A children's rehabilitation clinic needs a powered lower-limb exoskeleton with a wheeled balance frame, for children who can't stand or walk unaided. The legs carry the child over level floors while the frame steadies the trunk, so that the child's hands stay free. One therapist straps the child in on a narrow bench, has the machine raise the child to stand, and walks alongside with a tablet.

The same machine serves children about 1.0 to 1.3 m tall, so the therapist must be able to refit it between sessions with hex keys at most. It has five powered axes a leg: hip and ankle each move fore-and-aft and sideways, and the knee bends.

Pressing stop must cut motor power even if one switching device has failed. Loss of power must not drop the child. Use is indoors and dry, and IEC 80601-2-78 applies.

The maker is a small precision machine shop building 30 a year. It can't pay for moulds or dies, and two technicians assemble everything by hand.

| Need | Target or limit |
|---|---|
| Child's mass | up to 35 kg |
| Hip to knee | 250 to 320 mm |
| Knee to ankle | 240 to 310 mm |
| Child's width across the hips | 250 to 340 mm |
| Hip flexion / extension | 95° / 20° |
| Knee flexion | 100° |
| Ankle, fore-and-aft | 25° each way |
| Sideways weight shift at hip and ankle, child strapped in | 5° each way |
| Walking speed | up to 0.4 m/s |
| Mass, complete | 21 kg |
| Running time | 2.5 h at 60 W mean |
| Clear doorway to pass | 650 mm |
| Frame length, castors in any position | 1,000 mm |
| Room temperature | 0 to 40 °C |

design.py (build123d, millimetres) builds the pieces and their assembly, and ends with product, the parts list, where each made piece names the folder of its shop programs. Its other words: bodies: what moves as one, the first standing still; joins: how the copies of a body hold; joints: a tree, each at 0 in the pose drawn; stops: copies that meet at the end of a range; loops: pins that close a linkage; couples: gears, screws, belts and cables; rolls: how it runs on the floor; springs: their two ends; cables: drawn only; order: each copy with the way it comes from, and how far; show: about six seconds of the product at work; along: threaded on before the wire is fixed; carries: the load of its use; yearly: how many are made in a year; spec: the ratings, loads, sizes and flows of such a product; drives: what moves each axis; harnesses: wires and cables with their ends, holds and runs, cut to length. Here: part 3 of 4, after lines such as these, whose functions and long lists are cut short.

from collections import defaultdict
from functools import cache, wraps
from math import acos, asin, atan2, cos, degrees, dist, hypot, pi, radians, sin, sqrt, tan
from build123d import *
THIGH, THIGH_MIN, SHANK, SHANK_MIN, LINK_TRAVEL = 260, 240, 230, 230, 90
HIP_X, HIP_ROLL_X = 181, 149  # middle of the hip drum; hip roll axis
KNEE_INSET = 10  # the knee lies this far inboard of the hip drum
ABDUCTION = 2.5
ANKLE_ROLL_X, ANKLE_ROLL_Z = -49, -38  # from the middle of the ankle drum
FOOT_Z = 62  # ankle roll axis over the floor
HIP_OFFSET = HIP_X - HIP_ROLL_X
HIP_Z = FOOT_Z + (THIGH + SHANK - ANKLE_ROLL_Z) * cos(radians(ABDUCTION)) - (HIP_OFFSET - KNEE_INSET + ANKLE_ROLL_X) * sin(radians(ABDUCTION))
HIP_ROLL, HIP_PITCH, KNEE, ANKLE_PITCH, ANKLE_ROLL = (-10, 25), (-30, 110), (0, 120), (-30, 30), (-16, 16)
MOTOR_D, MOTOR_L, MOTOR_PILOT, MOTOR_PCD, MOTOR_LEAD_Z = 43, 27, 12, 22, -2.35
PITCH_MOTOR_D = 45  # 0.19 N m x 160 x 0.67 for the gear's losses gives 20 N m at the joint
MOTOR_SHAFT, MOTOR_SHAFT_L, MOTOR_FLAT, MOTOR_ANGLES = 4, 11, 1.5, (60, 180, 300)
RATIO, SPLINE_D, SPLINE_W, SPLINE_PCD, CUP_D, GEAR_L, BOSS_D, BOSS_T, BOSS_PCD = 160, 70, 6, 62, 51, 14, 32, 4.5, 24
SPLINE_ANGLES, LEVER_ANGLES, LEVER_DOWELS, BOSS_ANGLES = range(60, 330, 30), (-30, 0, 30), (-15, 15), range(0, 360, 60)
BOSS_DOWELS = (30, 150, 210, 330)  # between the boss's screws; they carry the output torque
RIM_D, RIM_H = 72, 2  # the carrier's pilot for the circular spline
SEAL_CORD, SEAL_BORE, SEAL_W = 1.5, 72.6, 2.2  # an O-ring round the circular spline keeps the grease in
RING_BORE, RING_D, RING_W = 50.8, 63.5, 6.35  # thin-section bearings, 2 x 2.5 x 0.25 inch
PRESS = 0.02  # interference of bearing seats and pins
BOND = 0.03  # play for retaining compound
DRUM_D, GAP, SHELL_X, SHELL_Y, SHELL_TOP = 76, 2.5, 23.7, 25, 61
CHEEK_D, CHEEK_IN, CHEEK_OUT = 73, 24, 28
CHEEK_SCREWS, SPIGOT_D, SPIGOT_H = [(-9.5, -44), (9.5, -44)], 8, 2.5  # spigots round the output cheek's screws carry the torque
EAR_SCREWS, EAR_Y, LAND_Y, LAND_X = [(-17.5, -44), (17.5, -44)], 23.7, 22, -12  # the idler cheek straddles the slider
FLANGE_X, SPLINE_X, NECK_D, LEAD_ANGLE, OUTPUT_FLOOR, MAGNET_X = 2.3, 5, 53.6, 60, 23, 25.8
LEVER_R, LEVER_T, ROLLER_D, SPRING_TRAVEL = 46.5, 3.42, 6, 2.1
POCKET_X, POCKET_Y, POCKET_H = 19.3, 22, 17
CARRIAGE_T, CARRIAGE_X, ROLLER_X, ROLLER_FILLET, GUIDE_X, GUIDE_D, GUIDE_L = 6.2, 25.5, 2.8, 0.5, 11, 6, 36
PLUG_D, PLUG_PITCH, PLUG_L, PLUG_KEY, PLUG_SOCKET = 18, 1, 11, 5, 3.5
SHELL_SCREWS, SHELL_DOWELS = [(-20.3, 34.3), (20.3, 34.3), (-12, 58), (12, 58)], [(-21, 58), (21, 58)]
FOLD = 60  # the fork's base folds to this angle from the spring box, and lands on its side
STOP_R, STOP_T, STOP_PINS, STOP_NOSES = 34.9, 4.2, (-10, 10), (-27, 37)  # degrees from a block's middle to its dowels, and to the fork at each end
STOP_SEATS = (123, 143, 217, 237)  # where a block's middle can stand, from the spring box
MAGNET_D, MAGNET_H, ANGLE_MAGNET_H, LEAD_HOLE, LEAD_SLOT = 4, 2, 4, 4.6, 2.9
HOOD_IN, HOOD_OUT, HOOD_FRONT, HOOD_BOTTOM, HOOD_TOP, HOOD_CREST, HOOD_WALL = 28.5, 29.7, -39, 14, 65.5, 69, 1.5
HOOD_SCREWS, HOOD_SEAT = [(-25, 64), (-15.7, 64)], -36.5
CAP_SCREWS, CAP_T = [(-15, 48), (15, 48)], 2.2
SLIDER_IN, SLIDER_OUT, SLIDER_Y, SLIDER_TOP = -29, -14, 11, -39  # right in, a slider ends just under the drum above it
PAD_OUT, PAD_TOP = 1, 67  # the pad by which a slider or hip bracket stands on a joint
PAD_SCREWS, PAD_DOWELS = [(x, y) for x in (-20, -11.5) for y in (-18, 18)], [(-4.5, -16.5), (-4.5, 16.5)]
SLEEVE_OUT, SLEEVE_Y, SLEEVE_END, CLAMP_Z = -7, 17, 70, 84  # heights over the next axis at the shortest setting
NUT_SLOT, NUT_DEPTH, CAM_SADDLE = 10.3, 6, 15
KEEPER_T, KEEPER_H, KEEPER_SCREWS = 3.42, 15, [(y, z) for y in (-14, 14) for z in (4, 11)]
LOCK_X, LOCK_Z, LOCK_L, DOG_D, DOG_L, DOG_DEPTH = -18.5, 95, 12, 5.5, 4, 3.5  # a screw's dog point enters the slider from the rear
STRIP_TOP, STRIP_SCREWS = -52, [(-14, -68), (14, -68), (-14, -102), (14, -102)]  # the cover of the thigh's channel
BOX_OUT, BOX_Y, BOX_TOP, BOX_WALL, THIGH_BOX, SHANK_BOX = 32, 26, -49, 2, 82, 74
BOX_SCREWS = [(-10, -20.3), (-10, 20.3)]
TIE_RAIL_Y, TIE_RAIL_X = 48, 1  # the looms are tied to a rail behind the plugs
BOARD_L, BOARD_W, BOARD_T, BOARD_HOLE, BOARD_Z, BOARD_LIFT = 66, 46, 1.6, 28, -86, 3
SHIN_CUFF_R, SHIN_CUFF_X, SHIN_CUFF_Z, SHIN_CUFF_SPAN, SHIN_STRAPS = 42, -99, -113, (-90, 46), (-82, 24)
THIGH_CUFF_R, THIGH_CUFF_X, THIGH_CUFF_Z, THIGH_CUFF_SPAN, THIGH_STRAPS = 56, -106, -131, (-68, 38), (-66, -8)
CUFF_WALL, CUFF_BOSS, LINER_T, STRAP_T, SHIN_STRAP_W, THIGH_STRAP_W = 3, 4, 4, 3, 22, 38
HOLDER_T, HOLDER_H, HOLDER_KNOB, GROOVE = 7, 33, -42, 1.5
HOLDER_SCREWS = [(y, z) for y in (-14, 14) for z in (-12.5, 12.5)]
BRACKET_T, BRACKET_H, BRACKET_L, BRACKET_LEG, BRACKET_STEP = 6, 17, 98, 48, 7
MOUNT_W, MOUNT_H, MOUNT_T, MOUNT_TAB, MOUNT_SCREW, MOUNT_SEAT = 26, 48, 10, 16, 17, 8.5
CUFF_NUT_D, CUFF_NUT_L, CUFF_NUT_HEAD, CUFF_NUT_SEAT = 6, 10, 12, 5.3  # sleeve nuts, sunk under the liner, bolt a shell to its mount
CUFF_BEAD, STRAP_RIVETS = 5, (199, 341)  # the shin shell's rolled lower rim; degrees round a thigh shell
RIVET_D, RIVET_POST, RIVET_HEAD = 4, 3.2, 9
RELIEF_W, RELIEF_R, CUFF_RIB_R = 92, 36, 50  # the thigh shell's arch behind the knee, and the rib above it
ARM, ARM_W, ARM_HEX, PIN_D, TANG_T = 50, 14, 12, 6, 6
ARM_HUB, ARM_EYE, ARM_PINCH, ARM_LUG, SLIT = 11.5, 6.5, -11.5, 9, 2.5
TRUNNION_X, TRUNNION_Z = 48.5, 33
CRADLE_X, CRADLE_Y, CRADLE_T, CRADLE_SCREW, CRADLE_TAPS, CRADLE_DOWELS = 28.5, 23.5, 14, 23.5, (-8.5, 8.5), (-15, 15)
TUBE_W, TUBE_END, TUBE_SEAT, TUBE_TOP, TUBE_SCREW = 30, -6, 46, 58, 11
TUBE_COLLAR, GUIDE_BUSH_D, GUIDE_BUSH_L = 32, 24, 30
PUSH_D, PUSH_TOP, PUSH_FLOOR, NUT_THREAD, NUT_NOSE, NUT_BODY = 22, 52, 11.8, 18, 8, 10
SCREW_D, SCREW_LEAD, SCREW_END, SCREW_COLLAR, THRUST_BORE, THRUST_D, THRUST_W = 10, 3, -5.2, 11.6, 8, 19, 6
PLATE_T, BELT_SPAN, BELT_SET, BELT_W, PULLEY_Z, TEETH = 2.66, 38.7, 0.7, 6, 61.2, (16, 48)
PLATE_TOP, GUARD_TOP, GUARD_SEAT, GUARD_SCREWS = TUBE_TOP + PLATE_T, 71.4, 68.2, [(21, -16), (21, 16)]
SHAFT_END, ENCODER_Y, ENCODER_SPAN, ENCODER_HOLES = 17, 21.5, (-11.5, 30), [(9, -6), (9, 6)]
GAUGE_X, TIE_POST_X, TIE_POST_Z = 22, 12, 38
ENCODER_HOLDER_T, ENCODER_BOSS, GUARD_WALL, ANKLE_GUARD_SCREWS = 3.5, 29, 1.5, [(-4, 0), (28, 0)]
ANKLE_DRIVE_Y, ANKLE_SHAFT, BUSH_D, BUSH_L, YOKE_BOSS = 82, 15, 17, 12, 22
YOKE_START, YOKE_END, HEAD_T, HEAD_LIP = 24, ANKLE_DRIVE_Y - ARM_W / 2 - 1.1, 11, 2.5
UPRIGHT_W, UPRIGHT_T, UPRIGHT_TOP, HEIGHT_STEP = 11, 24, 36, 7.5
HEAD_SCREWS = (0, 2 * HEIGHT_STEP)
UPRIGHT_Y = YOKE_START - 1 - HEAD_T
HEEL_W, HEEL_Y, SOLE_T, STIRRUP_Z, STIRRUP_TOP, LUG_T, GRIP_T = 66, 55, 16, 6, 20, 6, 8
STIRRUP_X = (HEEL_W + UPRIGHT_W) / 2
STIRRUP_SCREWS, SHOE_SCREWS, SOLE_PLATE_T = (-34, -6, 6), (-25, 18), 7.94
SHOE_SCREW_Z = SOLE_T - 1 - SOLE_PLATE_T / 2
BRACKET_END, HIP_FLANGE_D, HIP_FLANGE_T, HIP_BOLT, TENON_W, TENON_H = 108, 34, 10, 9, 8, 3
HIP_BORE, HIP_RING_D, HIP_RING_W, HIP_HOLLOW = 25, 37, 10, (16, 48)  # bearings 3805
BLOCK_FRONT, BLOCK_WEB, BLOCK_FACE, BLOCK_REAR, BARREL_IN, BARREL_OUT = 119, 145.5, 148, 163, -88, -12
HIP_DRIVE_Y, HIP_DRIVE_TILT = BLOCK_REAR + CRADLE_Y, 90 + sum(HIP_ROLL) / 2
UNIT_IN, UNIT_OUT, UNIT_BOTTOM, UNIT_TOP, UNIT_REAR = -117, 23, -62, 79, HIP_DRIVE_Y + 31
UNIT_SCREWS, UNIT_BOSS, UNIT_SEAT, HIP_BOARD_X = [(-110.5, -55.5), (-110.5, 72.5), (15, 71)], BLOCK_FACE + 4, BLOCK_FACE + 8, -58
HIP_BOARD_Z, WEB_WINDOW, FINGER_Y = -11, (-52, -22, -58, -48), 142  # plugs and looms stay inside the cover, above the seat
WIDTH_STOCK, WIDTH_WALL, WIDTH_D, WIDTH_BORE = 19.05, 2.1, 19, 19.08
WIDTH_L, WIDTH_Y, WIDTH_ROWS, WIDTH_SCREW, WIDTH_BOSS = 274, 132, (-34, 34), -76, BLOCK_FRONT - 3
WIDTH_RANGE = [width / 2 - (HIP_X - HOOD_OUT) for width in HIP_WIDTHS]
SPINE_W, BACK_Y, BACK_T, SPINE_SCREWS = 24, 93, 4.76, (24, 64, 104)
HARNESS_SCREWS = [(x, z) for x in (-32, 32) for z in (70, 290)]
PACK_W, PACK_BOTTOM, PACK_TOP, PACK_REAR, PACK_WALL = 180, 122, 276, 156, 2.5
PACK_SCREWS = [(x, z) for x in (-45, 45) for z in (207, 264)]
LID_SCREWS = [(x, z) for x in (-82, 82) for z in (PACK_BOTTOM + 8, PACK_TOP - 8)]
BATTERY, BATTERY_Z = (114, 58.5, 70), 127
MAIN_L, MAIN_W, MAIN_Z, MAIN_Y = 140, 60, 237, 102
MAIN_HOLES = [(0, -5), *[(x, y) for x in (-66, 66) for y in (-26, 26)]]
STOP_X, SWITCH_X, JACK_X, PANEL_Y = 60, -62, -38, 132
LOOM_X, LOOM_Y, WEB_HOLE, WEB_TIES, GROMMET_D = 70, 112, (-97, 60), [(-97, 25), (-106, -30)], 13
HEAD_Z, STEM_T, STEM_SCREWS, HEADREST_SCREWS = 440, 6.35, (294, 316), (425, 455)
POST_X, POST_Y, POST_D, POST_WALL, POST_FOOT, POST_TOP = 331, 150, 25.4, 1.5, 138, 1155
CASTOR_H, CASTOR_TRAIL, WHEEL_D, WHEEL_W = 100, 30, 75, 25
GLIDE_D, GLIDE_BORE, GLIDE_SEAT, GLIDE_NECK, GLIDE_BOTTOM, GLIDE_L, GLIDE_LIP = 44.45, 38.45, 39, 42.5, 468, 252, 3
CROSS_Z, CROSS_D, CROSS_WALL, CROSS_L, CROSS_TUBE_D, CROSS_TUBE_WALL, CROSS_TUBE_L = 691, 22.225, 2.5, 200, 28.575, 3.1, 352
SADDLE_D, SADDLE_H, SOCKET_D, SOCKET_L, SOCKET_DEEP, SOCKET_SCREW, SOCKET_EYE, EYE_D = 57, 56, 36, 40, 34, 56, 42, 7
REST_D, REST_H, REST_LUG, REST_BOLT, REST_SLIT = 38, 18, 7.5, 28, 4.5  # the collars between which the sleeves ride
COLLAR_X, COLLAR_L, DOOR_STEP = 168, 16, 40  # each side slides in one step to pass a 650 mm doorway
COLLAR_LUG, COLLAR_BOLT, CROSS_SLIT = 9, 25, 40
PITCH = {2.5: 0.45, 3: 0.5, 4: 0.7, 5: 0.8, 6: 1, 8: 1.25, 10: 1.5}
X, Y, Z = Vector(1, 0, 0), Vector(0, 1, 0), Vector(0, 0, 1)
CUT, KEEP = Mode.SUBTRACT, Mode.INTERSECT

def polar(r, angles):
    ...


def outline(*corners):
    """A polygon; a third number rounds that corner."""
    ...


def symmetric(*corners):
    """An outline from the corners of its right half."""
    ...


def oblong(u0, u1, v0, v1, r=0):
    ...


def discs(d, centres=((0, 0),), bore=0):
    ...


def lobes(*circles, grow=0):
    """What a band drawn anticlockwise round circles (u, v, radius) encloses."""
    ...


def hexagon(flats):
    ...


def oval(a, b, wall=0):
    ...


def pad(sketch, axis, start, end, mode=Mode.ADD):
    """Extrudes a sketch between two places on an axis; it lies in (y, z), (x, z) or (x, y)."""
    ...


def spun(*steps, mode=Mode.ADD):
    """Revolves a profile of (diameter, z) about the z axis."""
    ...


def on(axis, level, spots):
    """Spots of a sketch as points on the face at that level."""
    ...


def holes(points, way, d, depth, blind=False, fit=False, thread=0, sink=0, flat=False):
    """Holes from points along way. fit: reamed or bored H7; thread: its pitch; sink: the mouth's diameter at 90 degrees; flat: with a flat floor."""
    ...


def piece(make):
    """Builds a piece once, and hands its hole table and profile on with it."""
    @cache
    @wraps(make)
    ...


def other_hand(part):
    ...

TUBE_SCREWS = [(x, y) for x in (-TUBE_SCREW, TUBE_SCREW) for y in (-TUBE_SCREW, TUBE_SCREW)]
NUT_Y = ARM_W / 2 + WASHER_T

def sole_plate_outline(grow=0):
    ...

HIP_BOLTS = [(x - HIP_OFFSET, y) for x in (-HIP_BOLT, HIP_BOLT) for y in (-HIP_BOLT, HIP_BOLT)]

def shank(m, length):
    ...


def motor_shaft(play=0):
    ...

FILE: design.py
@piece
def make_flexspline():
    with BuildPart() as cup:
        spun((CUP_D, 0.5), (CUP_D, GEAR_L - 2.2), (BOSS_D, GEAR_L - 2.2), (BOSS_D, GEAR_L), (16, GEAR_L), (16, GEAR_L - BOSS_T), (BOSS_D, GEAR_L - BOSS_T), (BOSS_D, GEAR_L - 2.8), (CUP_D - 1.2, GEAR_L - 2.8), (CUP_D - 1.2, 0.5))
        pad(discs(4, polar(BOSS_PCD / 2, BOSS_ANGLES)), "z", GEAR_L - BOSS_T, GEAR_L, CUT)
        pad(discs(4 + 2 * BOND, polar(BOSS_PCD / 2, BOSS_DOWELS)), "z", GEAR_L - BOSS_T, GEAR_L, CUT)  # reamed to order; the dowels are bedded in retaining compound
    return cup.part


@piece
def make_wave_generator():
    with BuildPart() as plug:
        pad(discs(CUP_D - 1.4), "z", 0.5, 6.8)
        pad(motor_shaft(BOND), "z", 0, 7, CUT)
    return plug.part


@piece
def make_ball_screw():
    """Just past the axis's range the nut stops on its collar, or on the drive body's shoulder."""
    with BuildPart() as screw:
        spun((0, SCREW_END), (SCREW_COLLAR, SCREW_END), (SCREW_COLLAR, SCREW_END + 1.3), (SCREW_D - 0.06, SCREW_END + 1.3), (SCREW_D - 0.06, TUBE_SEAT),
             (THRUST_BORE + PRESS / 4, TUBE_SEAT), (THRUST_BORE + PRESS / 4, TUBE_TOP), (THRUST_BORE, TUBE_TOP), (THRUST_BORE, PULLEY_Z + 8.3), (0, PULLEY_Z + 8.3))
        pad(oblong(3.4, 5, -5, 5), "z", TUBE_TOP, 80, CUT)  # flat for the pulley
    return screw.part


@piece
def make_ball_nut():
    with BuildPart() as nut:
        spun((SCREW_D, -NUT_NOSE + 0.5), (NUT_THREAD, -NUT_NOSE + 0.5), (NUT_THREAD, 0), (PUSH_D - 1, 0), (PUSH_D - 1, NUT_BODY), (SCREW_D, NUT_BODY))
    return nut.part


@piece
def make_pulley_nut():
    with BuildPart() as nut:
        pad(hexagon(13), "z", 0, 4)
        pad(discs(THRUST_BORE), "z", 0, 4, CUT)
    return nut.part


PULLEY_D = [2 * teeth / pi - 0.51 for teeth in TEETH]  # GT2


def pulley_body(d):
    spun((0, 0), (d + 3, 0), (d + 3, 0.7), (d, 0.7), (d, 7.3), (d + 3, 7.3), (d + 3, 8), (0, 8))


@piece
def make_motor_pulley():
    with BuildPart() as pulley:
        pulley_body(PULLEY_D[0])
        pad(motor_shaft(BOND), "z", 0, 8, CUT)
    return pulley.part


@piece
def make_screw_pulley():
    with BuildPart() as pulley:
        pulley_body(PULLEY_D[1])
        pad(discs(11), "z", TUBE_TOP - PULLEY_Z, 0)
        pad(discs(22), "z", 4, 8, CUT)
        pad(discs(THRUST_BORE) - oblong(3.42, 5, -5, 5), "z", -5, 8, CUT)
    return pulley.part


@piece
def make_timing_belt():
    wheels = (0, 0, PULLEY_D[1] / 2), (BELT_SPAN, 0, PULLEY_D[0] / 2)
    with BuildPart() as belt:
        pad(lobes(*wheels, grow=0.7), "z", 1, 1 + BELT_W)
        pad(lobes(*wheels), "z", 1, 1 + BELT_W, CUT)
    return belt.part


@piece
def make_strain_gauge():
    with BuildPart() as gauge:
        pad(oblong(-6, 6, -4, 4), "z", 0, 0.8)
    return gauge.part


@piece
def make_cam_lever():
    with BuildPart() as lever:
        pad(outline((-8, 6, 7), (10, 6, 7), (16, 15, 8), (44, 11, 1.5), (45, 15, 1.5), (14, 22, 20), (-8, 22, 7)), "x", -8, 8)
        pad(oblong(-3.2, 3.2, -9, 8), "z", 6, 23, CUT)
        pad(discs(8, [(0, 14)]), "x", -8, 8, CUT)
    return lever.part


@piece
def make_cam_lever_stud():
    with BuildPart() as stud:
        spun(*shank(6, 21), (6, 0), (14, 0), (14, 4), (12, 6), (6, 6), (6, 14), (0, 14))
        pad(oblong(-CAM_SADDLE / 2, CAM_SADDLE / 2, -8, 8, 1), "z", -1, 2)
        pad(discs(8, [(0, 14)]), "x", -8, 8)
    return stud.part


@piece
def make_star_knob():
    with BuildPart() as knob:
        spun(*shank(5, 15), (5, 0), (12, 0), (12, 6), (25, 8), (25, 14), (21, 16), (0, 16))
        pad(discs(14, polar(17, range(0, 360, 72))), "z", 6, 16, CUT)
    return knob.part


@piece
def make_knurled_knob(stud):
    with BuildPart() as knob:
        spun(*shank(5, stud), (5, 0), (11, 0), (11, 5), (16, 6), (16, 17), (14, 18), (0, 18))
        pad(discs(2, polar(8.4, range(0, 360, 30))), "z", 5, 18, CUT)
    return knob.part


def strap(r, width, lap, gap=0):
    with BuildPart() as band:
        pad(discs(2 * (r + STRAP_T), bore=2 * r), "z", 0, width)
        revolve(Plane.XZ.rotated((0, 0, lap)) * oblong(r + 1, r + 2 * STRAP_T, 1, width - 1), Axis.Z, 75)  # the end that laps over
        extrude(Rot(0, 0, lap - 6) * (Plane.YZ.offset(r + 1) * (oblong(-5, 5, -2, width + 2, 2) - oblong(-2.5, 2.5, 0.5, width - 0.5))), 2 * STRAP_T)  # the loop that it is drawn through
        if gap:
            half = degrees(asin(gap / 2 / (r - CUFF_WALL)))  # its ends lie on the shell's wings
            pad(outline((0, 0), *polar(2 * r, (270 - half, 270, 270 + half))), "z", 0, width, CUT)
            for x, y in polar(1, STRAP_RIVETS):
                holes([(0, 0, width / 2)], Vector(x, y), RIVET_D + 0.2, r + STRAP_T + 1)
    return band.part


@piece
def make_shin_strap():
    return strap(SHIN_CUFF_R, SHIN_STRAP_W, 150)


@piece
def make_thigh_strap():
    return strap(THIGH_CUFF_R, THIGH_STRAP_W, 10, gap=RELIEF_W)


def sole_outline():
    """EU size 29."""
    w = HEEL_W / 2
    return outline((-w, HEEL_Y, w - 1), (w, HEEL_Y, w - 1), (w, -50, 40), (48, -92, 60), (38, -134, 30), (-33, -138, 30), (-37, -92, 60), (-w, -50, 40))


@piece
def make_left_sandal_sole():
    with BuildPart() as sole:
        pad(sole_outline(), "z", 0, SOLE_T - 1)
        pad(outline((-145, -1), (-145, 7), (-95, -1)), "x", -60, 60, CUT)  # toe spring
        pad(sole_plate_outline(0.3), "z", SHOE_SCREW_Z - SOLE_PLATE_T / 2, SOLE_T, CUT)  # the orthotist cuts the midsole out for the plate
    return sole.part


@piece
def make_right_sandal_sole():
    return other_hand(make_left_sandal_sole())


@piece
def make_left_sandal_upper():
    w, middle = HEEL_W / 2 - 3.2, -2.9
    with BuildPart() as upper:
        for x, y, a, b, turn, width in ((5, -102, 42, 27, 24, 13), (5, -102, 41.5, 30, -24, 13), (2, -66, 35, 46, 0, 20), (0, -40, 32, 66, 0, 18)):
            extrude(Pos(x, y, SOLE_T) * Rot(0, 0, turn) * (Plane.XZ * oval(a, b, 2.4)), width / 2, both=True)  # straps over toes and instep
        pad(sole_outline(), "z", SOLE_T, 120, KEEP)
        pad(sole_outline(), "z", SOLE_T - 1, SOLE_T + 2)
        with BuildPart() as counter:
            pad(Pos(middle, 0) * symmetric((w - 2.5, HEEL_Y - 3, w - 3.5), (w - 2.5, -26), (w, -26), (w, HEEL_Y - 0.5, w - 1)), "z", SOLE_T, 102)
            pad(outline((-30, 0), (-30, 70), (-18, 102, 12), (20, 102, 30), (60, 90), (60, 0)), "x", -40, 40, KEEP)
        for z, lean, reach in ((88, 14, 28), (70, 20, 44)):  # straps round the ankle
            extrude(Pos(middle, -22, z) * Rot(-lean, 0, 0) * (oval(w + 5, reach, 2.4) - oblong(-50, 50, 0.53 * reach, 70)), 8, both=True)
    return upper.part


@piece
def make_right_sandal_upper():
    return other_hand(make_left_sandal_upper())


@piece
def make_pressure_insole():
    with BuildPart() as insole:
        pad(lobes((0, 22, 24), (1.5, -98, 28)), "z", SOLE_T + 2, SOLE_T + 3.5)
    return insole.part


def harness_back(z, half_height):
    """The stiffened back pad, with its two threaded inserts."""
    face = BACK_Y - BACK_T
    pad(oblong(-52, 52, z - half_height, z + half_height, 12), "y", face - 20, face)
    pad(oblong(-7, 7, z - half_height, z + half_height), "y", face - 4, face, CUT)
    holes([(x, face, z) for x, at in HARNESS_SCREWS if at == z], -Y, 5, 9)


@piece
def make_pelvic_corset():
    with BuildPart() as corset:
        pad(oval(102, 82, 6), "z", 46, 142)
        pad(oval(105, 85, 5) - oblong(-120, 120, -20, 100), "z", 56, 80)  # the closing flap
        pad(oval(104.5, 84.5, 5) - oblong(-120, 120, 40, 100), "z", 88, 132)  # the elastic belt over it
        for z, proud in ((46, 1.5), (78, 4.5), (139, 1.5)):  # piped seams along the hems and the flap
            pad(oval(102 + proud, 82 + proud, proud + 1) - oblong(-120, 120, -21, 100), "z", z, z + 3)
        for side in (1, -1):  # groin straps
            extrude(Pos(side * 52, 0, -6) * Rot(0, -side * 55, 0) * oval(78, 60, 4), 13, both=True)
        pad(oval(96, 76), "z", 46, 142, CUT)
        harness_back(HARNESS_SCREWS[0][1], 40)
    return corset.part


def torso(less=0):
    with BuildPart() as body:
        loft([Pos(0, y, z) * oval(a - less, b - less) for z, y, a, b in ((143, 0, 101, 81), (210, 0, 102, 82), (280, 8, 102, 74), (325, 18, 94, 52), (345, 24, 84, 26))])
    return body.part


@piece
def make_chest_vest():
    outside, inside = torso(), torso(6)
    with BuildPart() as vest:
        add(outside)
        add(inside, mode=CUT)
        pad(Pos(0, 24) * oval(84, 26), "z", 341, 346)
        pad(symmetric((0, 170), (50, 150), (70, 143.5), (110, 143.5), (110, 168), (84, 185, 20), (66, 235, 30), (80, 290, 40), (76, 350), (40, 350), (32, 296, 20), (0, 284)), "y", -100, 100, KEEP)
        pad(oblong(-4, 4, 176, 250), "y", -83.5, -75)  # zip
        for side in (1, -1):  # buckles
            buckle = Plane((side * 72, -55, 172), z_dir=(side * 0.62, -0.78, 0), x_dir=(side * 0.78, 0.62, -1.3))
            extrude(buckle * oblong(-22, 22, -14, 14, 5), 9)
            extrude(buckle * discs(20, bore=13), 11)
        harness_back(HARNESS_SCREWS[1][1], 14)
    return vest.part


@piece
def make_headrest_pad():
    with BuildPart() as cushion:
        pad(oblong(-70, 70, HEAD_Z - 42, HEAD_Z + 42, 24), "y", BACK_Y - 28, BACK_Y)
        fillet(cushion.faces().sort_by(Axis.Y)[0].edges(), 12)
        holes([(0, BACK_Y, z) for z in HEADREST_SCREWS], -Y, 5, 9)
    return cushion.part


@piece
def make_battery_pack():
    with BuildPart() as pack:
        pad(oblong(-BATTERY[0] / 2, BATTERY[0] / 2, 0, BATTERY[1], 9), "z", 0, BATTERY[2])
    return pack.part


@piece
def make_main_board():
    with BuildPart() as board:
        pad(oblong(-MAIN_L / 2, MAIN_L / 2, -MAIN_W / 2, MAIN_W / 2, 2), "z", 0, BOARD_T)
        holes(on("z", 0, MAIN_HOLES), Z, 3.2, BOARD_T)
    return board.part


@piece
def make_stop_button():
    with BuildPart() as button:
        spun((0, -34), (15, -34), (15, -10), (16, -10), (16, 0), (20, 0), (20, 5), (11, 5), (11, 13), (22, 13), (30, 18), (30, 27, 4), (0, 27))
    return button.part


@piece
def make_tube_plug():
    bore = WIDTH_STOCK - 2 * WIDTH_WALL + 0.06
    with BuildPart() as plug:
        spun((0, 2), (WIDTH_D - 0.4, 2, 1.2), (WIDTH_D - 0.4, 0), (bore, 0), (bore, -5), (bore - 2, -6), (12, -6), (12, 0), (0, 0))
    return plug.part


@piece
def make_grommet():
    with BuildPart() as grommet:
        spun((9.5, -1.5), (16, -1.5, 1), (16, 0), (GROMMET_D, 0), (GROMMET_D, PACK_WALL), (16, PACK_WALL), (16, PACK_WALL + 1.5, 1), (9.5, PACK_WALL + 1.5))
    return grommet.part


@piece
def make_nut(thread, flats, height):
    with BuildPart() as nut:
        pad(hexagon(flats), "z", 0, height)
        pad(discs(thread), "z", 0, height, CUT)
    return nut.part


@piece
def make_power_switch():
    with BuildPart() as switch:
        pad(symmetric((9.5, -11), (9.5, -7), (10.1, -2.05), (9.5, -2.05), (9.5, 0)), "y", -6.35, 6.35)
        pad(oblong(-10.5, 10.5, -7.5, 7.5), "z", 0, 2)
        pad(outline((-8.3, 2), (8.3, 2), (8.3, 5), (-8.3, 3)), "y", -5, 5)
        for x in (-3.5, 3.5):
            pad(oblong(x - 0.4, x + 0.4, -2.4, 2.4), "z", -17, -11)
    return switch.part


@piece
def make_charging_socket():
    with BuildPart() as socket:
        spun((0, -13), (6.5, -13), (6.5, -8), (8, -8), (8, 0), (10, 0), (10, 2), (5.6, 2), (5.6, -7), (2, -7), (2, 1), (0, 1))
    return socket.part


AXLE_Z = WHEEL_D / 2 - CASTOR_H


@piece
def make_castor_head():
    with BuildPart() as head:
        spun((0, 25), (8, 25), (10, 24), (10, 0), (40, 0, 2), (40, -5), (12, -5), (12, -7.9), (17, -7.9), (17, -9.9), (0, -9.9))
    return head.part


@piece
def make_castor_fork():
    with BuildPart() as fork:
        pad(outline((-20, -5.2), (-20, -24, 12), (CASTOR_TRAIL - 4, AXLE_Z - 14, 10), (CASTOR_TRAIL + 15, AXLE_Z - 4, 10), (19, -22), (19, -5.2)), "y", -19, 19)
        pad(outline((-20, -19, 18), (70, -19), (70, 19), (-20, 19, 18)), "z", -90, 0, KEEP)
        pad(discs(WHEEL_D + 6, [(CASTOR_TRAIL, AXLE_Z)]), "y", -14.5, 14.5, CUT)
        pad(discs(18), "z", -45, -7.7, CUT)
        pad(discs(12.2), "z", -8, 0, CUT)
        pad(discs(8, [(CASTOR_TRAIL, AXLE_Z)]), "y", -20, 20)
    return fork.part


@piece
def make_castor_pedal():
    with BuildPart() as pedal:
        pad(outline((19, -22), (64, -24, 1), (64, -20, 1), (19, -18.6)), "y", -13, 13)
    return pedal.part


@piece
def make_castor_wheel():
    w = WHEEL_W / 2
    half = [(WHEEL_D, w, 9), (0.72 * WHEEL_D, w), (0.7 * WHEEL_D, w - 2), (18, w - 2), (18, 14.3), (8.2, 14.3)]
    with BuildPart() as wheel:
        spun(*half, *[(c[0], -c[1], *c[2:]) for c in half[::-1]])
    return wheel.part


# ---- Where each copy stands, on which body, and at which step it goes in
PLACES, BODIES = defaultdict(list), defaultdict(list, frame=[])
ORDER, JOINS, JOINTS, STOPS, LOOPS, COUPLES, SPRINGS, DRIVES, WHEELS, CORDS, HARNESSES = ([] for _ in range(11))


class Frame:
    """Coordinates in a limb. With hand -1, y is reversed, so that the left side's numbers serve for the right."""

    def __init__(self, place=Location(), hand=1):
        self.place, self.hand = place, hand

    def moved(self, x=0, y=0, z=0, rx=0, ry=0, rz=0):
        return Frame(self.place * Pos(x, self.hand * y, z) * Rot(self.hand * rx, ry, self.hand * rz), self.hand)

    def point(self, x=0, y=0, z=0):
        return self.moved(x, y, z).place.position

    def way(self, v):
        return (self.point(*v) - self.point()).normalized()

    def at(self, p, way, x_way=None):
        return Plane(self.point(*p), z_dir=self.way(way), x_dir=None if x_way is None else self.way(x_way)).location


def copy(name, body, place):
    PLACES[name].append(place)
    BODIES[body].append(f"{name}-{len(PLACES[name])}")
    return BODIES[body][-1]


def put(steps, copies, way=None, travel=40, **how):
    steps.append({"put": copies, **({} if way is None else {"from": way, "travel": travel}), **how})
    return copies


def fit(steps, name, body, place, way=None, travel=40, **joins):
    """Puts one copy in; press=other, glue=other and the like say what holds it."""
    new, = put(steps, [copy(name, body, place)], way, travel)
    JOINS.extend([new, other, kind] for kind, other in joins.items())
    return new


def screws(steps, name, body, frame, points, way, sunk=0):
    return put(steps, [copy(name, body, frame.at(p, way)) for p in points], frame.way(way), float(name.split(",")[0].split("x")[-1]) + sunk + 2)


def dowels(steps, name, body, frame, tips, way, into):
    pins = screws(steps, name, body, frame, tips, way)
    JOINS.extend([pin, into, "press"] for pin in pins)
    return pins


def bearing(steps, name, housing, outer_body, inner_body, place, way):
    rings = put(steps, [copy(f"{name} outer ring", outer_body, place), copy(f"{name} inner ring", inner_body, place)], way, 15)
    JOINS.append([rings[0], housing, "press"])
    return rings[1]


def group(name, steps):
    ORDER.append({"group": name, "steps": steps})
    return ["@" + name]


def joint(name, kind, parent, child, at, axis, limits=None, **more):
    JOINTS.append({"name": name, "type": kind, "on": parent, "moves": child, "at": at, "axis": axis, **({"range": list(limits)} if limits else {}), **more})

def elastic_drive(name, f, fork, body, child, axis, stops):
    """Motor and gear float between two shells, and react through a lever on four springs."""
    core, spin, slide, out, up = f"{name} carrier", f"{name} rotor", f"{name} carriage", f.way(X), f.way(Z)
    along, lead = lambda x: f.at((x, 0, 0), X, Z), (0, -sin(radians(LEAD_ANGLE)), cos(radians(LEAD_ANGLE)))
    circle = lambda x, d, angles: [(x, y, z) for z, y in polar(d / 2, angles)]
    steps = []
    carrier = fit(steps, "Motor carrier", core, along(0))
    dowels(steps, "Lever dowel 4x6", core, f, circle(SPLINE_X - 0.1, SPLINE_PCD, LEVER_DOWELS), -X, carrier)
    motor = put(steps, [copy("Pitch motor stator", core, f.at((FLANGE_X, 0, 0), X, lead)), copy("Pitch motor rotor", spin, f.at((FLANGE_X, 0, 0), X, lead))], -out)
    fit(steps, "Lead bush", core, f.at(Vector(lead) * (PITCH_MOTOR_D / 2 + 0.4), lead), f.way(lead), 8, glue=carrier)
    screws(steps, "Countersunk screw M3x6, thread lock", core, f, circle(SPLINE_X, MOTOR_PCD, [a + LEAD_ANGLE for a in MOTOR_ANGLES]), X)
    gear = put(steps, [copy("Wave generator", spin, f.at((SPLINE_X, 0, 0), X, lead)), copy("Flexspline", child, fork.at((SPLINE_X, 0, 0), X, Z)), copy("Circular spline", core, along(SPLINE_X))], out)
    screws(steps, "Countersunk screw M3x8, thread lock", core, f, circle(FLANGE_X, SPLINE_PCD, SPLINE_ANGLES), -X)
    fit(steps, "Reaction lever", core, along(FLANGE_X - LEVER_T), -out)
    screws(steps, "Countersunk screw M3x12, thread lock", core, f, circle(FLANGE_X - LEVER_T, SPLINE_PCD, LEVER_ANGLES), -X)
    fit(steps, "Grease seal", core, along(SPLINE_X + RIM_H + SEAL_CORD / 2), out, 15)
    carriage = fit(steps, "Spring carriage", slide, f.at((0, 0, LEVER_R), X, Z), up, 15)
    fit(steps, "Carriage magnet", slide, f.at((CARRIAGE_X - MAGNET_H, 0, LEVER_R), X), out, glue=carriage)
    cartridge, steps = group(f"{name} cartridge", steps), []
    inner = fit(steps, "Motor shell", body, f.place)
    ring = bearing(steps, "Joint bearing", inner, body, core, along(-GAP - RING_W), out)

    def stop(angle, beyond):
        """What the fork meets at this angle from the spring box."""
        if angle == FOLD:
            return inner
        middle, nose = next((angle + beyond * abs(nose), nose) for nose in STOP_NOSES if angle + beyond * abs(nose) in STOP_SEATS)
        pins = dowels(steps, "Stop dowel 4x12", body, f, circle(-GAP - 8, 2 * STOP_R, [middle + pin for pin in STOP_PINS]), X, inner)
        block = fit(steps, "Stop block", body, f.at((STOP_T / 2 - GAP, 0, 0), X * (f.hand * beyond * nose), circle(0, 2, [middle])[0]), out, 8)
        JOINS.extend([block, pin, "glue"] for pin in pins)
        return block

    blocks = stop(stops[0], -1), stop(stops[1], 1)
    dowels(steps, "Dowel 3x8", body, f, on("x", -4, SHELL_DOWELS), X, inner)
    put(steps, cartridge, out)
    outer = fit(steps, "Gear shell", body, f.place, out)
    screws(steps, "Cap screw M3x30", body, f, on("x", SHELL_X, SHELL_SCREWS), X)
    put(steps, [copy("Guide rod", body, f.at((x, -GUIDE_L / 2, LEVER_R), Y)) for x in (-GUIDE_X, GUIDE_X)], f.way(Y), 50)
    for end in (1, -1):  # the springs go in at their free length, and the plugs take a turn before they bear on them
        for x in (-GUIDE_X, GUIDE_X):
            seats = (x, end * POCKET_Y, LEVER_R), (x, end * CARRIAGE_T / 2, LEVER_R)
            spring = fit(steps, "Series spring", body, f.at(seats[0], -end * Y), f.way(end * Y), 25)
            SPRINGS.append({"copy": spring, "from": [body, f.point(*seats[0])], "to": [slide, f.point(*seats[1])]})
        put(steps, [copy("Spring plug, thread lock", body, f.at((x, end * SHELL_Y, LEVER_R), end * Y)) for x in (-GUIDE_X, GUIDE_X)], f.way(end * Y), PLUG_L + 2)
    rings = bearing(steps, "Joint bearing", outer, body, child, along(SHELL_X - RING_W), out), bearing(steps, "Joint bearing", inner, body, child, along(-SHELL_X), -out)
    JOINS.extend([[ring, carrier, "glue"], [gear[0], motor[1], "glue"]])
    swing = degrees(atan2(SPRING_TRAVEL, LEVER_R))
    joint(f"{name} springs", "slide", body, slide, f.point(0, 0, LEVER_R), f.way(Y), (-SPRING_TRAVEL, SPRING_TRAVEL))
    joint(f"{name} yield", "hinge", body, core, f.point(), out, (-swing - 0.1, swing + 0.1))
    joint(spin, "hinge", core, spin, f.point(), axis)
    STOPS.extend({"joint": f"{name} springs", "at": end * SPRING_TRAVEL, "between": [carriage, outer]} for end in (1, -1))
    LOOPS.append({"between": [core, slide], "type": "slot", "at": f.point(0, 0, LEVER_R), "axis": out, "along": up})
    COUPLES.append({"follows": spin, "drive": name, "ratio": -RATIO, "between": gear[:2], "unit": True})
    DRIVES.append({"joint": name, "by": motor, "rated": 20, "peak": 60, "speed": 180})
    return group(f"{name} drive", steps), motor[0], gear[1], rings, blocks


def padded(name, body, f):
    """A slider or hip bracket with the dowels of its pad: the piece, and the steps so far."""
    steps = []
    top = fit(steps, name, body, f.place)
    dowels(steps, "Dowel 4x10", body, f, on("z", PAD_TOP - 0.5, PAD_DOWELS), -Z, top)
    return top, steps


def pitch_joint(name, f, fork, body, child, upper, lower, axis, limits):
    """A drive with the link above it, and the fork of the link below. Gives its steps and the copies that others need."""
    rest, sense = round(degrees(acos(round(-f.way(Z).dot(fork.way(Z)), 9)))), axis.X
    angles, axis, out = [rest - sense * limit for limit in limits], f.way(axis) * f.hand, f.way(X)
    drive, stator, cup, rings, blocks = elastic_drive(name, f, fork, body, child, axis, sorted(angles))
    steps = []
    put(steps, drive)
    put(steps, group(f"{name} pad", upper[1]), f.way(Z))
    screws(steps, "Button screw M4x12, thread lock", body, f, on("z", PAD_TOP, PAD_SCREWS), Z)
    base = fit(steps, lower, child, fork.place, fork.way(-Z))
    boss, pinned = lambda x, spots: [(x, y, z) for z, y in polar(BOSS_PCD / 2, spots)], []
    output = fit(pinned, "Output cheek", child, fork.at((0, 0, 0), X, Z), glue=rings[0])
    pins = dowels(pinned, "Output dowel 4x8", child, fork, boss(OUTPUT_FLOOR - 8, BOSS_DOWELS), X, output)
    JOINS.extend([pin, cup, "glue"] for pin in pins)
    put(steps, group(f"{name} output cheek", pinned), out, 12)
    screws(steps, "Countersunk screw M5x16, thread lock", child, fork, on("x", CHEEK_OUT, CHEEK_SCREWS), X)
    screws(steps, "Cap screw M4x8, thread lock", child, fork, boss(OUTPUT_FLOOR, BOSS_ANGLES), X)
    fit(steps, "Angle magnet", child, f.at((MAGNET_X - ANGLE_MAGNET_H, 0, 0), X), out, glue=output)
    hub = fit(steps, "Idler cheek", child, fork.at((0, 0, 0), -X, Z), -out, 12, glue=rings[1])
    screws(steps, "Countersunk screw M5x12, thread lock", child, fork, on("x", -CHEEK_OUT, EAR_SCREWS), -X)
    joint(name, "hinge", body, child, f.point(), axis, limits)
    STOPS.extend({"joint": name, "at": limit, "between": [base, blocks[angle == max(angles)]]} for limit, angle in zip(limits, angles))
    return steps, dict(frame=f, body=body, top=upper[0], base=base, stator=stator, last=hub)


def close_joint(steps, side, unit):
    f, body = unit["frame"], unit["body"]
    unit["hood"] = fit(steps, f"{side.title()} hood", body, f.place, f.way(-Y), 80)
    screws(steps, "Cap screw M2.5x16", body, f, on("y", HOOD_SEAT, HOOD_SCREWS), -Y)
    unit["board"] = fit(steps, "Pitch encoder board", body, f.place * Plane((HOOD_OUT, 0, 0), x_dir=-Y, z_dir=-X).location, f.way(X))
    fit(steps, "Sensor cap", body, f.place * Plane.YZ.offset(HOOD_OUT).location, f.way(X))
    screws(steps, "Countersunk screw M3x8", body, f, on("x", HOOD_OUT + CAP_T, CAP_SCREWS), X)


def roll_joint(outer_steps, name, side, f, body, child, shaft, angle, span):
    """A screw drive in its cradle, on an arm that stands at angle and swings span to each side of the frame's x."""
    def reach(a):
        dx, dz = TRUNNION_X - ARM * cos(radians(a)), TRUNNION_Z - ARM * sin(radians(a))
        return hypot(dx, dz), degrees(atan2(dx, dz))

    case, push, screw, spin = f"{name} drive", f"{name} rod", f"{name} screw", f"{name} rotor"
    (length, lean), c, a, rear = reach(angle), f.moved(TRUNNION_X, 0, TRUNNION_Z), f.moved(ry=-angle), f.way(Y)
    axis = c.moved(ry=lean)
    d, r, up = axis.moved(rz=180 if "hip" in name else 90), axis.moved(z=-length), axis.way(Z)
    steps = []
    rod = fit(steps, "Push rod", push, r.place)
    fit(steps, "Rod bush", push, r.at((0, 0, 0), Y), rear, press=rod)
    ball = put(steps, [copy("Ball screw", screw, d.place), copy("Ball nut, thread lock", push, r.moved(z=PUSH_TOP).place)], up)
    piston, steps = group(f"{name} piston", steps), []
    barrel = fit(steps, "Drive body", case, d.place)
    fit(steps, "Guide bush", case, d.moved(z=TUBE_END).place, -up, press=barrel)
    for end in (1, -1):
        fit(steps, "Trunnion bush", case, c.at((0, end * (TUBE_COLLAR / 2 - 1.9), 0), Y), end * rear, 6, press=barrel)
    for k in range(2):
        JOINS.append([bearing(steps, "Screw bearing", barrel, case, screw, d.moved(z=TUBE_SEAT + k * THRUST_W).place, up), ball[0], "press"])
    put(steps, piston, -up, 80)
    fit(steps, "Drive plate", case, d.moved(z=TUBE_TOP).place, up)
    screws(steps, "Countersunk screw M3x8", case, d, on("z", PLATE_TOP, TUBE_SCREWS), Z)
    m = d.moved(BELT_SPAN, 0, TUBE_TOP, rz=0 if "hip" in name else 120)
    motor = put(steps, [copy("Motor stator", case, m.place), copy("Motor rotor", spin, m.place)], -up)
    screws(steps, "Button screw M3x6, thread lock", case, m, on("z", PLATE_T, polar(MOTOR_PCD / 2, MOTOR_ANGLES)), Z)
    pulleys = [fit(steps, "Motor pulley", spin, m.moved(z=PULLEY_Z - TUBE_TOP).place, up, glue=motor[1]), fit(steps, "Screw pulley", screw, d.moved(z=PULLEY_Z).place, up)]
    fit(steps, "Pulley nut, thread lock", screw, d.moved(z=PULLEY_Z + 4).place, up)
    belt, = put(steps, [copy("Timing belt", case, d.moved(z=PULLEY_Z).place)], in_place="wound")  # endless: it goes on with the large pulley
    fit(steps, "Belt guard", case, d.place, up, 50)
    screws(steps, "Cap screw M3x10", case, d, on("z", GUARD_SEAT, GUARD_SCREWS), Z)
    cradle = fit(steps, "Cradle", body, c.place, -up, 60)
    for end in (1, -1):
        dowels(steps, "Dowel 6x10", body, c, [(0, end * (GUIDE_BUSH_D / 2 + 0.3), 0)], end * Y, cradle)
    dowels(steps, "Dowel 3x8", body, c, [(x, CRADLE_Y + ENCODER_HOLDER_T - 8, 0) for x in CRADLE_DOWELS], Y, cradle)
    arm = fit(steps, "Roll arm", child, a.place, -up)
    dowels(steps, "Dowel 6x14", child, a, [(ARM, -ARM_W / 2, 0)], Y, arm)
    g = a.moved(ry=degrees(asin((ARM_HUB - ARM_EYE) / ARM))).moved(GAUGE_X, 0, ARM_HUB)
    gauge = fit(steps, "Strain gauge", child, g.place, rear, glue=arm)
    put(outer_steps, group(f"{name} actuator", steps), rear, 60)
    screws(outer_steps, "Cap screw M5x55", body, c, on("y", CRADLE_Y, [(-CRADLE_SCREW, 0), (CRADLE_SCREW, 0)]), Y)
    fit(outer_steps, "Shaft washer", child, f.at((0, ARM_W / 2, 0), Y), rear)
    fit(outer_steps, "Shaft nut, thread lock", child, f.at((0, NUT_Y, 0), Y), rear)
    screws(outer_steps, "Cap screw M4x16, thread lock", child, a, [(ARM_PINCH, 0, -ARM_LUG)], -Z)
    fit(outer_steps, "Angle magnet", child, f.at((0, SHAFT_END - MAGNET_H, 0), Y), rear, glue=shaft)  # half of it stands clear of the steel
    steps = []
    holder = fit(steps, f"{side.title()} encoder holder", body, f.place)
    board = fit(steps, "Roll encoder board", body, f.at((0, ENCODER_Y + 1, 0), -Y, X), -rear)
    screws(steps, "Tapping screw 2.2x6.5", body, f, on("y", ENCODER_Y, ENCODER_HOLES), -Y)
    put(outer_steps, group(f"{name} encoder", steps), rear)
    last, _ = screws(outer_steps, "Button screw M3x10", body, c, [(x, CRADLE_Y + ENCODER_HOLDER_T, 0) for x in CRADLE_TAPS], Y)
    joint(name, "hinge", body, child, f.point(0, -40, 0), -rear * f.hand, (-span - angle, span - angle))
    joint(f"{name} trunnion", "hinge", body, case, c.point(), rear, (-6, 6))
    joint(f"{name} stroke", "slide", case, push, c.point(), up, (length - reach(-span)[0], length - reach(span)[0]))
    joint(screw, "hinge", case, screw, d.point(z=TUBE_SEAT), up)
    joint(spin, "hinge", case, spin, m.point(), up)
    LOOPS.append({"between": [push, child], "at": r.point(), "axis": rear})
    COUPLES.extend([{"follows": screw, "drive": f"{name} stroke", "ratio": -360 / SCREW_LEAD, "between": ball, "unit": True}, {"follows": spin, "drive": screw, "between": pulleys, "belt": belt}])
    DRIVES.append({"joint": name, "by": motor, "rated": 34, "peak": 75, "speed": 90})
    return dict(frame=f, motor=m, pad=g, stator=motor[0], board=board, gauge=gauge, holder=holder, last=last)


def telescope(steps, side, limb, f, lower, length, shortest, inset, box):
    """Clamps the slider in its link and locks it there, and fits the link's board and cover."""
    body, child, floor, z, out = f"{side} {limb}", lower["body"], SLEEVE_OUT - inset, CLAMP_Z - shortest, f.way(X)
    clamp = f.at((floor, 0, z), X, Z * (-f.hand if inset else f.hand))
    nut = fit(steps, "Clamp nut", body, f.at((SLIDER_IN - inset + NUT_DEPTH, 0, z), -X, Z), -out)
    stud, _ = put(steps, [copy("Cam lever stud", body, clamp), copy("Cam lever", body, clamp)], out)
    keeper = f.moved(SLIDER_IN - inset, 0, SLEEVE_END - shortest)
    fit(steps, "Slider keeper", body, keeper.at((0, 0, 0), -X, -Y * f.hand), -out)
    screws(steps, "Countersunk screw M3x8", body, keeper, on("x", -KEEPER_T, KEEPER_SCREWS), -X)
    limits, lock = (shortest - length, shortest + LINK_TRAVEL - length), f"{body} lock"
    head = LOCK_X - inset, SLIDER_Y - DOG_DEPTH + LOCK_L, LOCK_Z - shortest
    fit(steps, "Length lock", lock, f.at(head, Y), f.way(Y), LOCK_L)
    joint(lock, "screw", body, lock, f.point(*head), f.way(Y), (0, 2880), pitch=PITCH[8], comes_out=True)
    joint(f"{body} length", "slide", body, child, f.point(SLIDER_OUT - inset, 0, z), f.way(-Z), limits, holds_by=[nut, lower["top"]], after={"lift": 100, lock: 1080})
    STOPS.extend({"joint": f"{body} length", "at": limit, "between": [lower["top"], stud]} for limit in limits)
    board = fit(steps, "Joint board", body, f.at((floor + BOARD_LIFT, 0, BOARD_Z), X, -Z * f.hand), out)
    screws(steps, "Cap screw M3x6", body, f, [(floor + BOARD_LIFT + BOARD_T, 0, BOARD_Z + k * BOARD_HOLE) for k in (1, -1)], X)
    cover = fit(steps, f"{side.title()} {limb} cover", body, f.place, out, 70)
    screws(steps, "Cap screw M3x6", body, f, [(x - inset, y, BOX_TOP - box) for x, y in BOX_SCREWS], -Z)
    return dict(frame=f, board=board, cover=cover, rail=floor + BOARD_LIFT + BOARD_T + TIE_RAIL_X)


def cuff(outer_steps, body, kind, f, inset, x, z, r, straps, width, rear):
    """Holder, slotted bracket and padded cuff: in front of the shin, behind the thigh.

    Two knobs set it in depth and sideways, and smaller children take smaller cuffs; it is drawn in one size, as set"""
    h = f.moved(SLIDER_IN - inset, 0, z, rx=180 * rear)
    turned, front, inboard = Rot(90 - 90 * f.hand, 0, 0), h.way(-Y), f.way(-X)
    c, face = f.moved(x, 0, z, rz=180 * rear), -r - CUFF_BOSS
    upright = c.place * Rot(0, 0, 90 - 90 * f.hand)
    steps = []
    shell = fit(steps, f"{kind} cuff", body, upright)
    put(steps, [copy("Sleeve nut", body, c.at((0, face + CUFF_NUT_SEAT, k * MOUNT_SCREW), Y)) for k in (1, -1)], c.way(Y), 16)
    fit(steps, "Cuff mount", body, upright * Pos(0, face, 0) * Rot(0, 180 * rear, 0), front)
    screws(steps, "Button screw M4x10, thread lock", body, c, [(0, face - MOUNT_SEAT, k * MOUNT_SCREW) for k in (1, -1)], -Y)
    bands = put(steps, [copy(f"{kind} strap", body, c.place * Pos(0, 0, at + width / 2) * turned * Pos(0, 0, -width / 2)) for at in straps], in_place="wound")
    JOINS.extend([band, shell, "glue"] for band in bands)  # each hooks onto a patch that is stuck to the shell
    for u, v in polar(r + STRAP_T - 0.2, STRAP_RIVETS * rear):  # a thigh strap ends on the shell's wings, and is riveted there as well
        for at in straps:
            spot, outward = c.at((u, v, at + width / 2), (u, v, 0)), c.way((u, v, 0))
            fit(steps, "Rivet cap", body, spot, outward, 10, crimp=fit(steps, "Strap rivet", body, spot, -outward, 10))
    fit(steps, f"{kind} liner", body, upright, c.way(Z), 140, glue=shell)
    fit(outer_steps, "Cuff holder", body, h.place * turned, inboard)
    screws(outer_steps, "Countersunk screw M3x12", body, h, on("x", -HOLDER_T, HOLDER_SCREWS), -X)
    fit(outer_steps, "Cuff bracket", body, h.moved(GROOVE - HOLDER_T, face - MOUNT_T).place * turned, front, BRACKET_LEG)
    fit(outer_steps, "Knurled knob", body, h.at((0, HOLDER_KNOB, 0), X), -inboard, 14)
    put(outer_steps, group(f"{body} cuff", steps), inboard, 80)
    fit(outer_steps, "Star knob", body, c.at((0, face - MOUNT_T - BRACKET_T, 0), -Y), front)


def foot(steps, side, f):
    """The ankle's height is set by moving two screws, from 70 to 115 mm; drawn as set"""
    body, title, square = f"{side} foot", side.title(), Rot(0, 0, 90 - 90 * f.hand)
    s, shoe = f.moved(-STIRRUP_X, 0, -FOOT_Z), []
    sole = fit(shoe, f"{title} sandal sole", body, s.place)
    fit(shoe, "Sole plate", body, s.moved(z=SHOE_SCREW_Z - SOLE_PLATE_T / 2).place * square, s.way(Z), glue=sole)
    upper = fit(shoe, f"{title} sandal upper", body, s.place, s.way(Z), glue=sole)
    insole = fit(shoe, "Pressure insole", body, s.place * square, s.way(-Y), 190, glue=upper)
    stirrup = fit(shoe, "Heel stirrup", body, s.place * square, s.way(Y), 110)
    for k, name, place in ((-1, "Shoe grip", s.moved(-STIRRUP_X, 0, STIRRUP_TOP).place), (1, "Foot upright", f.place)):
        screws(shoe, "Button screw M5x20, thread lock", body, s, [(k * (HEEL_W / 2 + UPRIGHT_W), y, SHOE_SCREW_Z) for y in SHOE_SCREWS], k * X)
        lug = fit(shoe, name, body, place * square, s.way(k * X))
        screws(shoe, "Button screw M5x20, thread lock", body, s, [(k * STIRRUP_X, y, STIRRUP_Z) for y in STIRRUP_SCREWS], -Z)
    put(steps, group(f"{side} shoe", shoe), s.way(-Y))
    screws(steps, "Cap screw M4x30", body, f, [(0, UPRIGHT_Y - UPRIGHT_T, z) for z in HEAD_SCREWS], -Y)
    return dict(frame=s, insole=insole, stirrup=stirrup, upright=lug)


def leg(trunk_steps, side, hand, tubes):
    """One leg with its hip unit, from the width tubes to the shoe.

    While the hip is straight or extended, the controller bends the knee only so far that the ankle's drive stays clear of the hip unit."""
    title, unit, hip = side.title(), f"{side} hip unit", f"{side} hip"
    u = Frame(Pos(hand * HIP_ROLL_X, 0, HIP_Z) * Rot(0, 0, 90 - 90 * hand), hand)
    roll = u.moved(ry=-ABDUCTION)
    thigh = roll.moved(HIP_OFFSET)
    shank = thigh.moved(-KNEE_INSET, 0, -THIGH)
    yoke, lying, rear = shank.moved(z=-SHANK), thigh.moved(rx=-90), u.way(Y)
    pivot = yoke.moved(ANKLE_ROLL_X, 0, ANKLE_ROLL_Z)
    level = pivot.moved(ry=ABDUCTION)

    bracket, lower_thigh, lower_shank = padded("Hip bracket", hip, lying), f"{side} lower thigh", f"{side} lower shank"
    hip_shaft = fit(bracket[1], "Hip shaft", hip, roll.at((0, HIP_DRIVE_Y, 0), Y, Z), rear)
    screws(bracket[1], "Cap screw M5x16, thread lock", hip, lying, on("z", BRACKET_END - 10, HIP_BOLTS), -Z)
    hip_steps, top = pitch_joint(f"{side} hip pitch", lying, thigh, hip, f"{side} thigh", bracket, f"{title} thigh link", -X, HIP_PITCH)
    knee_steps, knee = pitch_joint(f"{side} knee", shank, shank, lower_thigh, f"{side} shank", padded("Thigh slider", lower_thigh, shank), f"{title} shank link", X, KNEE)
    ankle_steps, ankle = pitch_joint(f"{side} ankle pitch", yoke, yoke, lower_shank, f"{side} ankle", padded("Shank slider", lower_shank, yoke), f"{title} ankle yoke", -X, ANKLE_PITCH)

    for y, way in ((YOKE_START, Y), (YOKE_END, -Y)):
        fit(ankle_steps, "Ankle bush", f"{side} ankle", pivot.at((0, y, 0), way), pivot.way(-way), 13, press=ankle["base"])
    shaft = fit(ankle_steps, "Ankle shaft", f"{side} foot", level.at((0, ANKLE_DRIVE_Y, 0), Y, Z), -rear, 90)
    ankle_roll = roll_joint(ankle_steps, f"{side} ankle roll", side, pivot.moved(y=ANKLE_DRIVE_Y), f"{side} ankle", f"{side} foot", shaft, -ABDUCTION, ANKLE_ROLL[1])
    fit(ankle_steps, f"{title} ankle guard", f"{side} ankle", ankle_roll["frame"].place, rear, 45)
    screws(ankle_steps, "Tapping screw 2.9x6.5", f"{side} ankle", ankle_roll["frame"], on("y", ENCODER_BOSS + GUARD_WALL, ANKLE_GUARD_SCREWS), Y)
    close_joint(ankle_steps, side, ankle)
    shoe = foot(ankle_steps, side, level)

    close_joint(knee_steps, side, knee)
    put(knee_steps, group(f"{side} ankle and foot", ankle_steps), shank.way(-Z), 120)
    shank_box = telescope(knee_steps, side, "shank", shank, ankle, SHANK, SHANK_MIN, 0, SHANK_BOX)
    cuff(knee_steps, f"{side} shank", "Shin", shank, 0, SHIN_CUFF_X, SHIN_CUFF_Z, SHIN_CUFF_R, SHIN_STRAPS, SHIN_STRAP_W, False)

    close_joint(hip_steps, side, top)
    put(hip_steps, group(f"{side} lower leg", knee_steps), thigh.way(-Z), 120)
    thigh_box = telescope(hip_steps, side, "thigh", thigh, knee, THIGH, THIGH_MIN, KNEE_INSET, THIGH_BOX)
    channel = thigh.moved(SLIDER_IN - KNEE_INSET)
    fit(hip_steps, "Channel cover", f"{side} thigh", channel.place, thigh.way(-X))
    screws(hip_steps, "Countersunk screw M3x12", f"{side} thigh", channel, on("x", -HOLDER_T, STRIP_SCREWS), -X)
    cuff(hip_steps, f"{side} thigh", "Thigh", thigh, KNEE_INSET, THIGH_CUFF_X, THIGH_CUFF_Z, THIGH_CUFF_R, THIGH_STRAPS, THIGH_STRAP_W, True)

    steps = []
    block = fit(steps, f"{title} hip block", unit, u.place)
    bearing(steps, "Hip bearing", block, unit, hip, u.at((0, BLOCK_FRONT, 0), Y), -rear)
    fit(steps, "Bearing spacer", hip, u.at((0, BLOCK_FRONT + HIP_RING_W, 0), Y), rear)
    bearing(steps, "Hip bearing", block, unit, hip, u.at((0, BLOCK_REAR, 0), -Y), rear)
    fit(steps, "Grommet", unit, u.at((WEB_HOLE[0], BLOCK_WEB, WEB_HOLE[1]), Y), rear, snap=block)
    board = fit(steps, "Joint board", unit, u.at((HIP_BOARD_X, BLOCK_FACE + BOARD_LIFT, HIP_BOARD_Z), Y, X * hand), rear)
    screws(steps, "Cap screw M3x6", unit, u, [(HIP_BOARD_X + k * BOARD_HOLE, BLOCK_FACE + BOARD_LIFT + BOARD_T, HIP_BOARD_Z) for k in (1, -1)], Y)
    put(trunk_steps, group(f"{side} hip block", steps), u.way(X), 90)
    pin, = screws(trunk_steps, "Cap screw M5x10, thread lock", unit, u, [(WIDTH_SCREW, WIDTH_BOSS, WIDTH_ROWS[0])], -Y)
    clamp, = screws(trunk_steps, "Cap screw M5x8", unit, u, [(WIDTH_SCREW, WIDTH_Y - WIDTH_D / 2 - 8, WIDTH_ROWS[1])], -Y)
    joint(f"{side} hip width", "slide", "trunk", unit, u.point(WIDTH_SCREW, WIDTH_Y, 0), u.way(X), WIDTH_RANGE, holds_by=[clamp, tubes[1]])
    STOPS.extend({"joint": f"{side} hip width", "at": limit, "between": [pin, tubes[0]]} for limit in WIDTH_RANGE)
    put(trunk_steps, group(f"{side} leg", hip_steps), -rear, 90)
    fit(trunk_steps, "Hip spacer", hip, u.at((0, BLOCK_REAR, 0), Y), rear, 50)
    hip_roll = roll_joint(trunk_steps, f"{side} hip roll", side, u.moved(y=HIP_DRIVE_Y, ry=-HIP_DRIVE_TILT), unit, hip, hip_shaft, ABDUCTION + 90 - HIP_DRIVE_TILT, (HIP_ROLL[1] - HIP_ROLL[0]) / 2)
    return dict(side=side, hip_unit=dict(frame=u, body=unit, board=board, block=block), hip_roll=hip_roll, hip=top, thigh=thigh_box, knee=knee, shank=shank_box, ankle=ankle, ankle_roll=ankle_roll, shoe=shoe)


def back_box(steps, t):
    box, top = [], PACK_TOP
    case = fit(box, "Back box", "trunk", t.place)
    for x in (-LOOM_X, LOOM_X):
        fit(box, "Grommet", "trunk", t.moved(x, LOOM_Y, PACK_BOTTOM).place, -Z, snap=case)
    put(steps, group("back box", box), Y)
    screws(steps, "Button screw M3x6, thread lock", "trunk", t, on("y", BACK_Y + PACK_WALL, PACK_SCREWS), Y)
    board = copy("Main board", "trunk", t.at((0, MAIN_Y, MAIN_Z), Y, -X))
    put(steps, [board], Y, 60)
    screws(steps, "Tapping screw 2.9x9.5", "trunk", t, [(x, MAIN_Y + BOARD_T, MAIN_Z + z) for x, z in MAIN_HOLES], Y)
    stop = fit(steps, "Stop button", "trunk", t.moved(STOP_X, PANEL_Y, top).place, Z)
    fit(steps, "Stop button nut", "trunk", t.moved(STOP_X, PANEL_Y, top - 6).place, -Z, 34)
    switch = fit(steps, "Power switch", "trunk", t.moved(SWITCH_X, PANEL_Y, top).place, Z, snap=case)
    socket = fit(steps, "Charging socket", "trunk", t.moved(JACK_X, PANEL_Y, top).place, Z)
    fit(steps, "Charging socket nut", "trunk", t.moved(JACK_X, PANEL_Y, top - 6).place, -Z, 14)
    battery = fit(steps, "Battery pack", "trunk", t.moved(0, BACK_Y + PACK_WALL, BATTERY_Z).place, Y, 70)
    return dict(frame=t, box=case, stop=stop, switch=switch, socket=socket, board=board, battery=battery)


def exoskeleton():
    """Trunk height, headrest and frame width are set by screws in slots and holes; they are drawn as set"""
    t, steps, cross = Frame(Pos(0, 0, HIP_Z)), [], CROSS_Z - HIP_Z
    spine = fit(steps, "Spine", "trunk", t.place)
    tubes = [fit(steps, name, "trunk", t.moved(0, WIDTH_Y, z).place, X, 160) for name, z in zip(("Slotted width tube", "Width tube"), WIDTH_ROWS)]
    for bar, z in zip(tubes, WIDTH_ROWS):
        for end in (1, -1):
            fit(steps, "Tube plug", "trunk", t.at((end * WIDTH_L / 2, WIDTH_Y, z), end * X), end * X, 10, press=bar)
    beam = fit(steps, "Cross tube", "trunk", t.moved(0, POST_Y, cross).place, X, 200, glue=spine)
    screws(steps, "Set screw M5x6, thread lock", "trunk", t, [(0, WIDTH_Y - WIDTH_D / 2 - 6, z) for z in WIDTH_ROWS], -Y)
    screws(steps, "Cap screw M6x45", "trunk", t, [(0, POST_Y + 21, cross)], Y)
    legs = [leg(steps, side, hand, tubes) for side, hand in (("left", 1), ("right", -1))]
    fit(steps, "Back plate", "trunk", t.at((0, BACK_Y, 0), -Y, X), -Y, 12)
    screws(steps, "Button screw M5x12, thread lock", "trunk", t, [(0, BACK_Y - BACK_T, z) for z in SPINE_SCREWS], -Y)
    fit(steps, "Headrest stem", "trunk", t.at((0, BACK_Y + STEM_T, 0), -Y, X), Y)
    screws(steps, "Button screw M5x10, thread lock", "trunk", t, [(0, BACK_Y - BACK_T, z) for z in STEM_SCREWS], -Y)
    fit(steps, "Pelvic corset", "trunk", t.place, -Y, 200)
    fit(steps, "Chest vest", "trunk", t.place, -Y, 200)
    screws(steps, "Button screw M5x12, thread lock", "trunk", t, on("y", BACK_Y, HARNESS_SCREWS), Y)
    fit(steps, "Headrest pad", "trunk", t.place, -Y)
    screws(steps, "Button screw M5x12, thread lock", "trunk", t, [(0, BACK_Y + STEM_T, z) for z in HEADREST_SCREWS], Y)
    pack = back_box(steps, t)
    for side, unit in ((parts["side"], parts["hip_unit"]) for parts in legs):
        fit(steps, f"{side.title()} hip cover", unit["body"], unit["frame"].place, Y, 70)
        screws(steps, "Cap screw M3x10", unit["body"], unit["frame"], on("y", UNIT_SEAT, UNIT_SCREWS), Y, UNIT_REAR - UNIT_SEAT)
    fit(steps, "Back lid", "trunk", t.place, Y)
    screws(steps, "Tapping screw 2.9x9.5", "trunk", t, on("y", PACK_REAR + PACK_WALL, LID_SCREWS), Y)
    bushes = []
    for hand in (1, -1):
        f = Frame(Pos(0, POST_Y, CROSS_Z) * Rot(0, 0, 90 - 90 * hand), hand)
        p, glide, bottom = f.moved(POST_X), [], GLIDE_BOTTOM - CROSS_Z
        sleeve = fit(glide, "Sleeve", "trunk", p.moved(z=bottom).place)
        head = fit(glide, "Sleeve head", "trunk", p.place, Z, 70)
        bushes += [fit(glide, "Sleeve bush", "trunk", p.at((0, 0, z), way), -way, press=sleeve) for z, way in ((bottom, Z), (bottom + GLIDE_L, -Z))]
        screws(glide, "Set screw M5x6, thread lock", "trunk", p, [(0, -GLIDE_NECK / 2 - 6, 0)], -Y)
        screws(glide, "Cap screw M5x12, thread lock", "trunk", p, [(0, GLIDE_NECK / 2 + 12, 0)], Y)  # the cord's eye lies under its head
        fit(glide, "Crossbar", "trunk", f.place, f.way(-X), glue=head)
        screws(glide, "Cap screw M6x40", "trunk", p, [(-SOCKET_SCREW, 0, SOCKET_D / 2)], Z)
        fit(steps, "Cross collar", "trunk", f.at((COLLAR_X, 0, 0), -X * hand, Z), f.way(X), clamp=beam)
        put(steps, group(f"sleeve {len(bushes) // 2}", glide), f.way(X), 90)
        fit(steps, "Crossbar knob", "trunk", f.moved(COLLAR_X, 0, 20).place, Z, 42)
        screws(steps, "Cap screw M6x20", "trunk", f, [(COLLAR_X, COLLAR_BOLT, COLLAR_LUG)], Z)
    return group("exoskeleton", steps), pack, legs, bushes


def castor(f, name):
    """A castor under the block at the end of a rail; it trails to the rear."""
    place = Pos(f.point(z=CASTOR_H)) * Rot(0, 0, 90)
    c, fork, wheel = Frame(place), f"{name} swivel", f"{name} wheel"
    parts = [copy("Castor head", "frame", place), copy("Castor fork", fork, place), copy("Castor pedal", fork, place), copy("Castor wheel", wheel, c.at((CASTOR_TRAIL, 0, AXLE_Z), Y))]
    joint(fork, "hinge", "frame", fork, c.point(z=-6), Z)
    joint(wheel, "hinge", fork, wheel, c.point(CASTOR_TRAIL, 0, AXLE_Z), X)
    WHEELS.append([wheel, parts[-1]])
    return parts


def post_collar(outer_steps, body, c, post, limits):
    """A collar with its cam lever; its buffer lies toward the frame's z."""
    steps, lever = [], c.at((-REST_LUG - 1, REST_BOLT, 0), -X, -Z * c.hand)
    collar = fit(steps, "Post collar", body, c.place * Rot(0, 0, 90 - 90 * c.hand))
    put(steps, [copy("Cam lever stud", body, lever), copy("Cam lever", body, lever)], c.way(-X))
    fit(steps, "Clamp nut", body, c.at((REST_LUG, REST_BOLT, 0), X, Z), c.way(X))
    buffer = fit(steps, "Buffer", body, c.moved(z=REST_H / 2).place, c.way(Z), glue=collar)
    put(outer_steps, group(body, steps), Z, POST_TOP + 30 - c.point().Z)
    joint(body, "slide", "frame", body, c.point(), Z, limits, holds_by=[collar, post])
    return collar, buffer
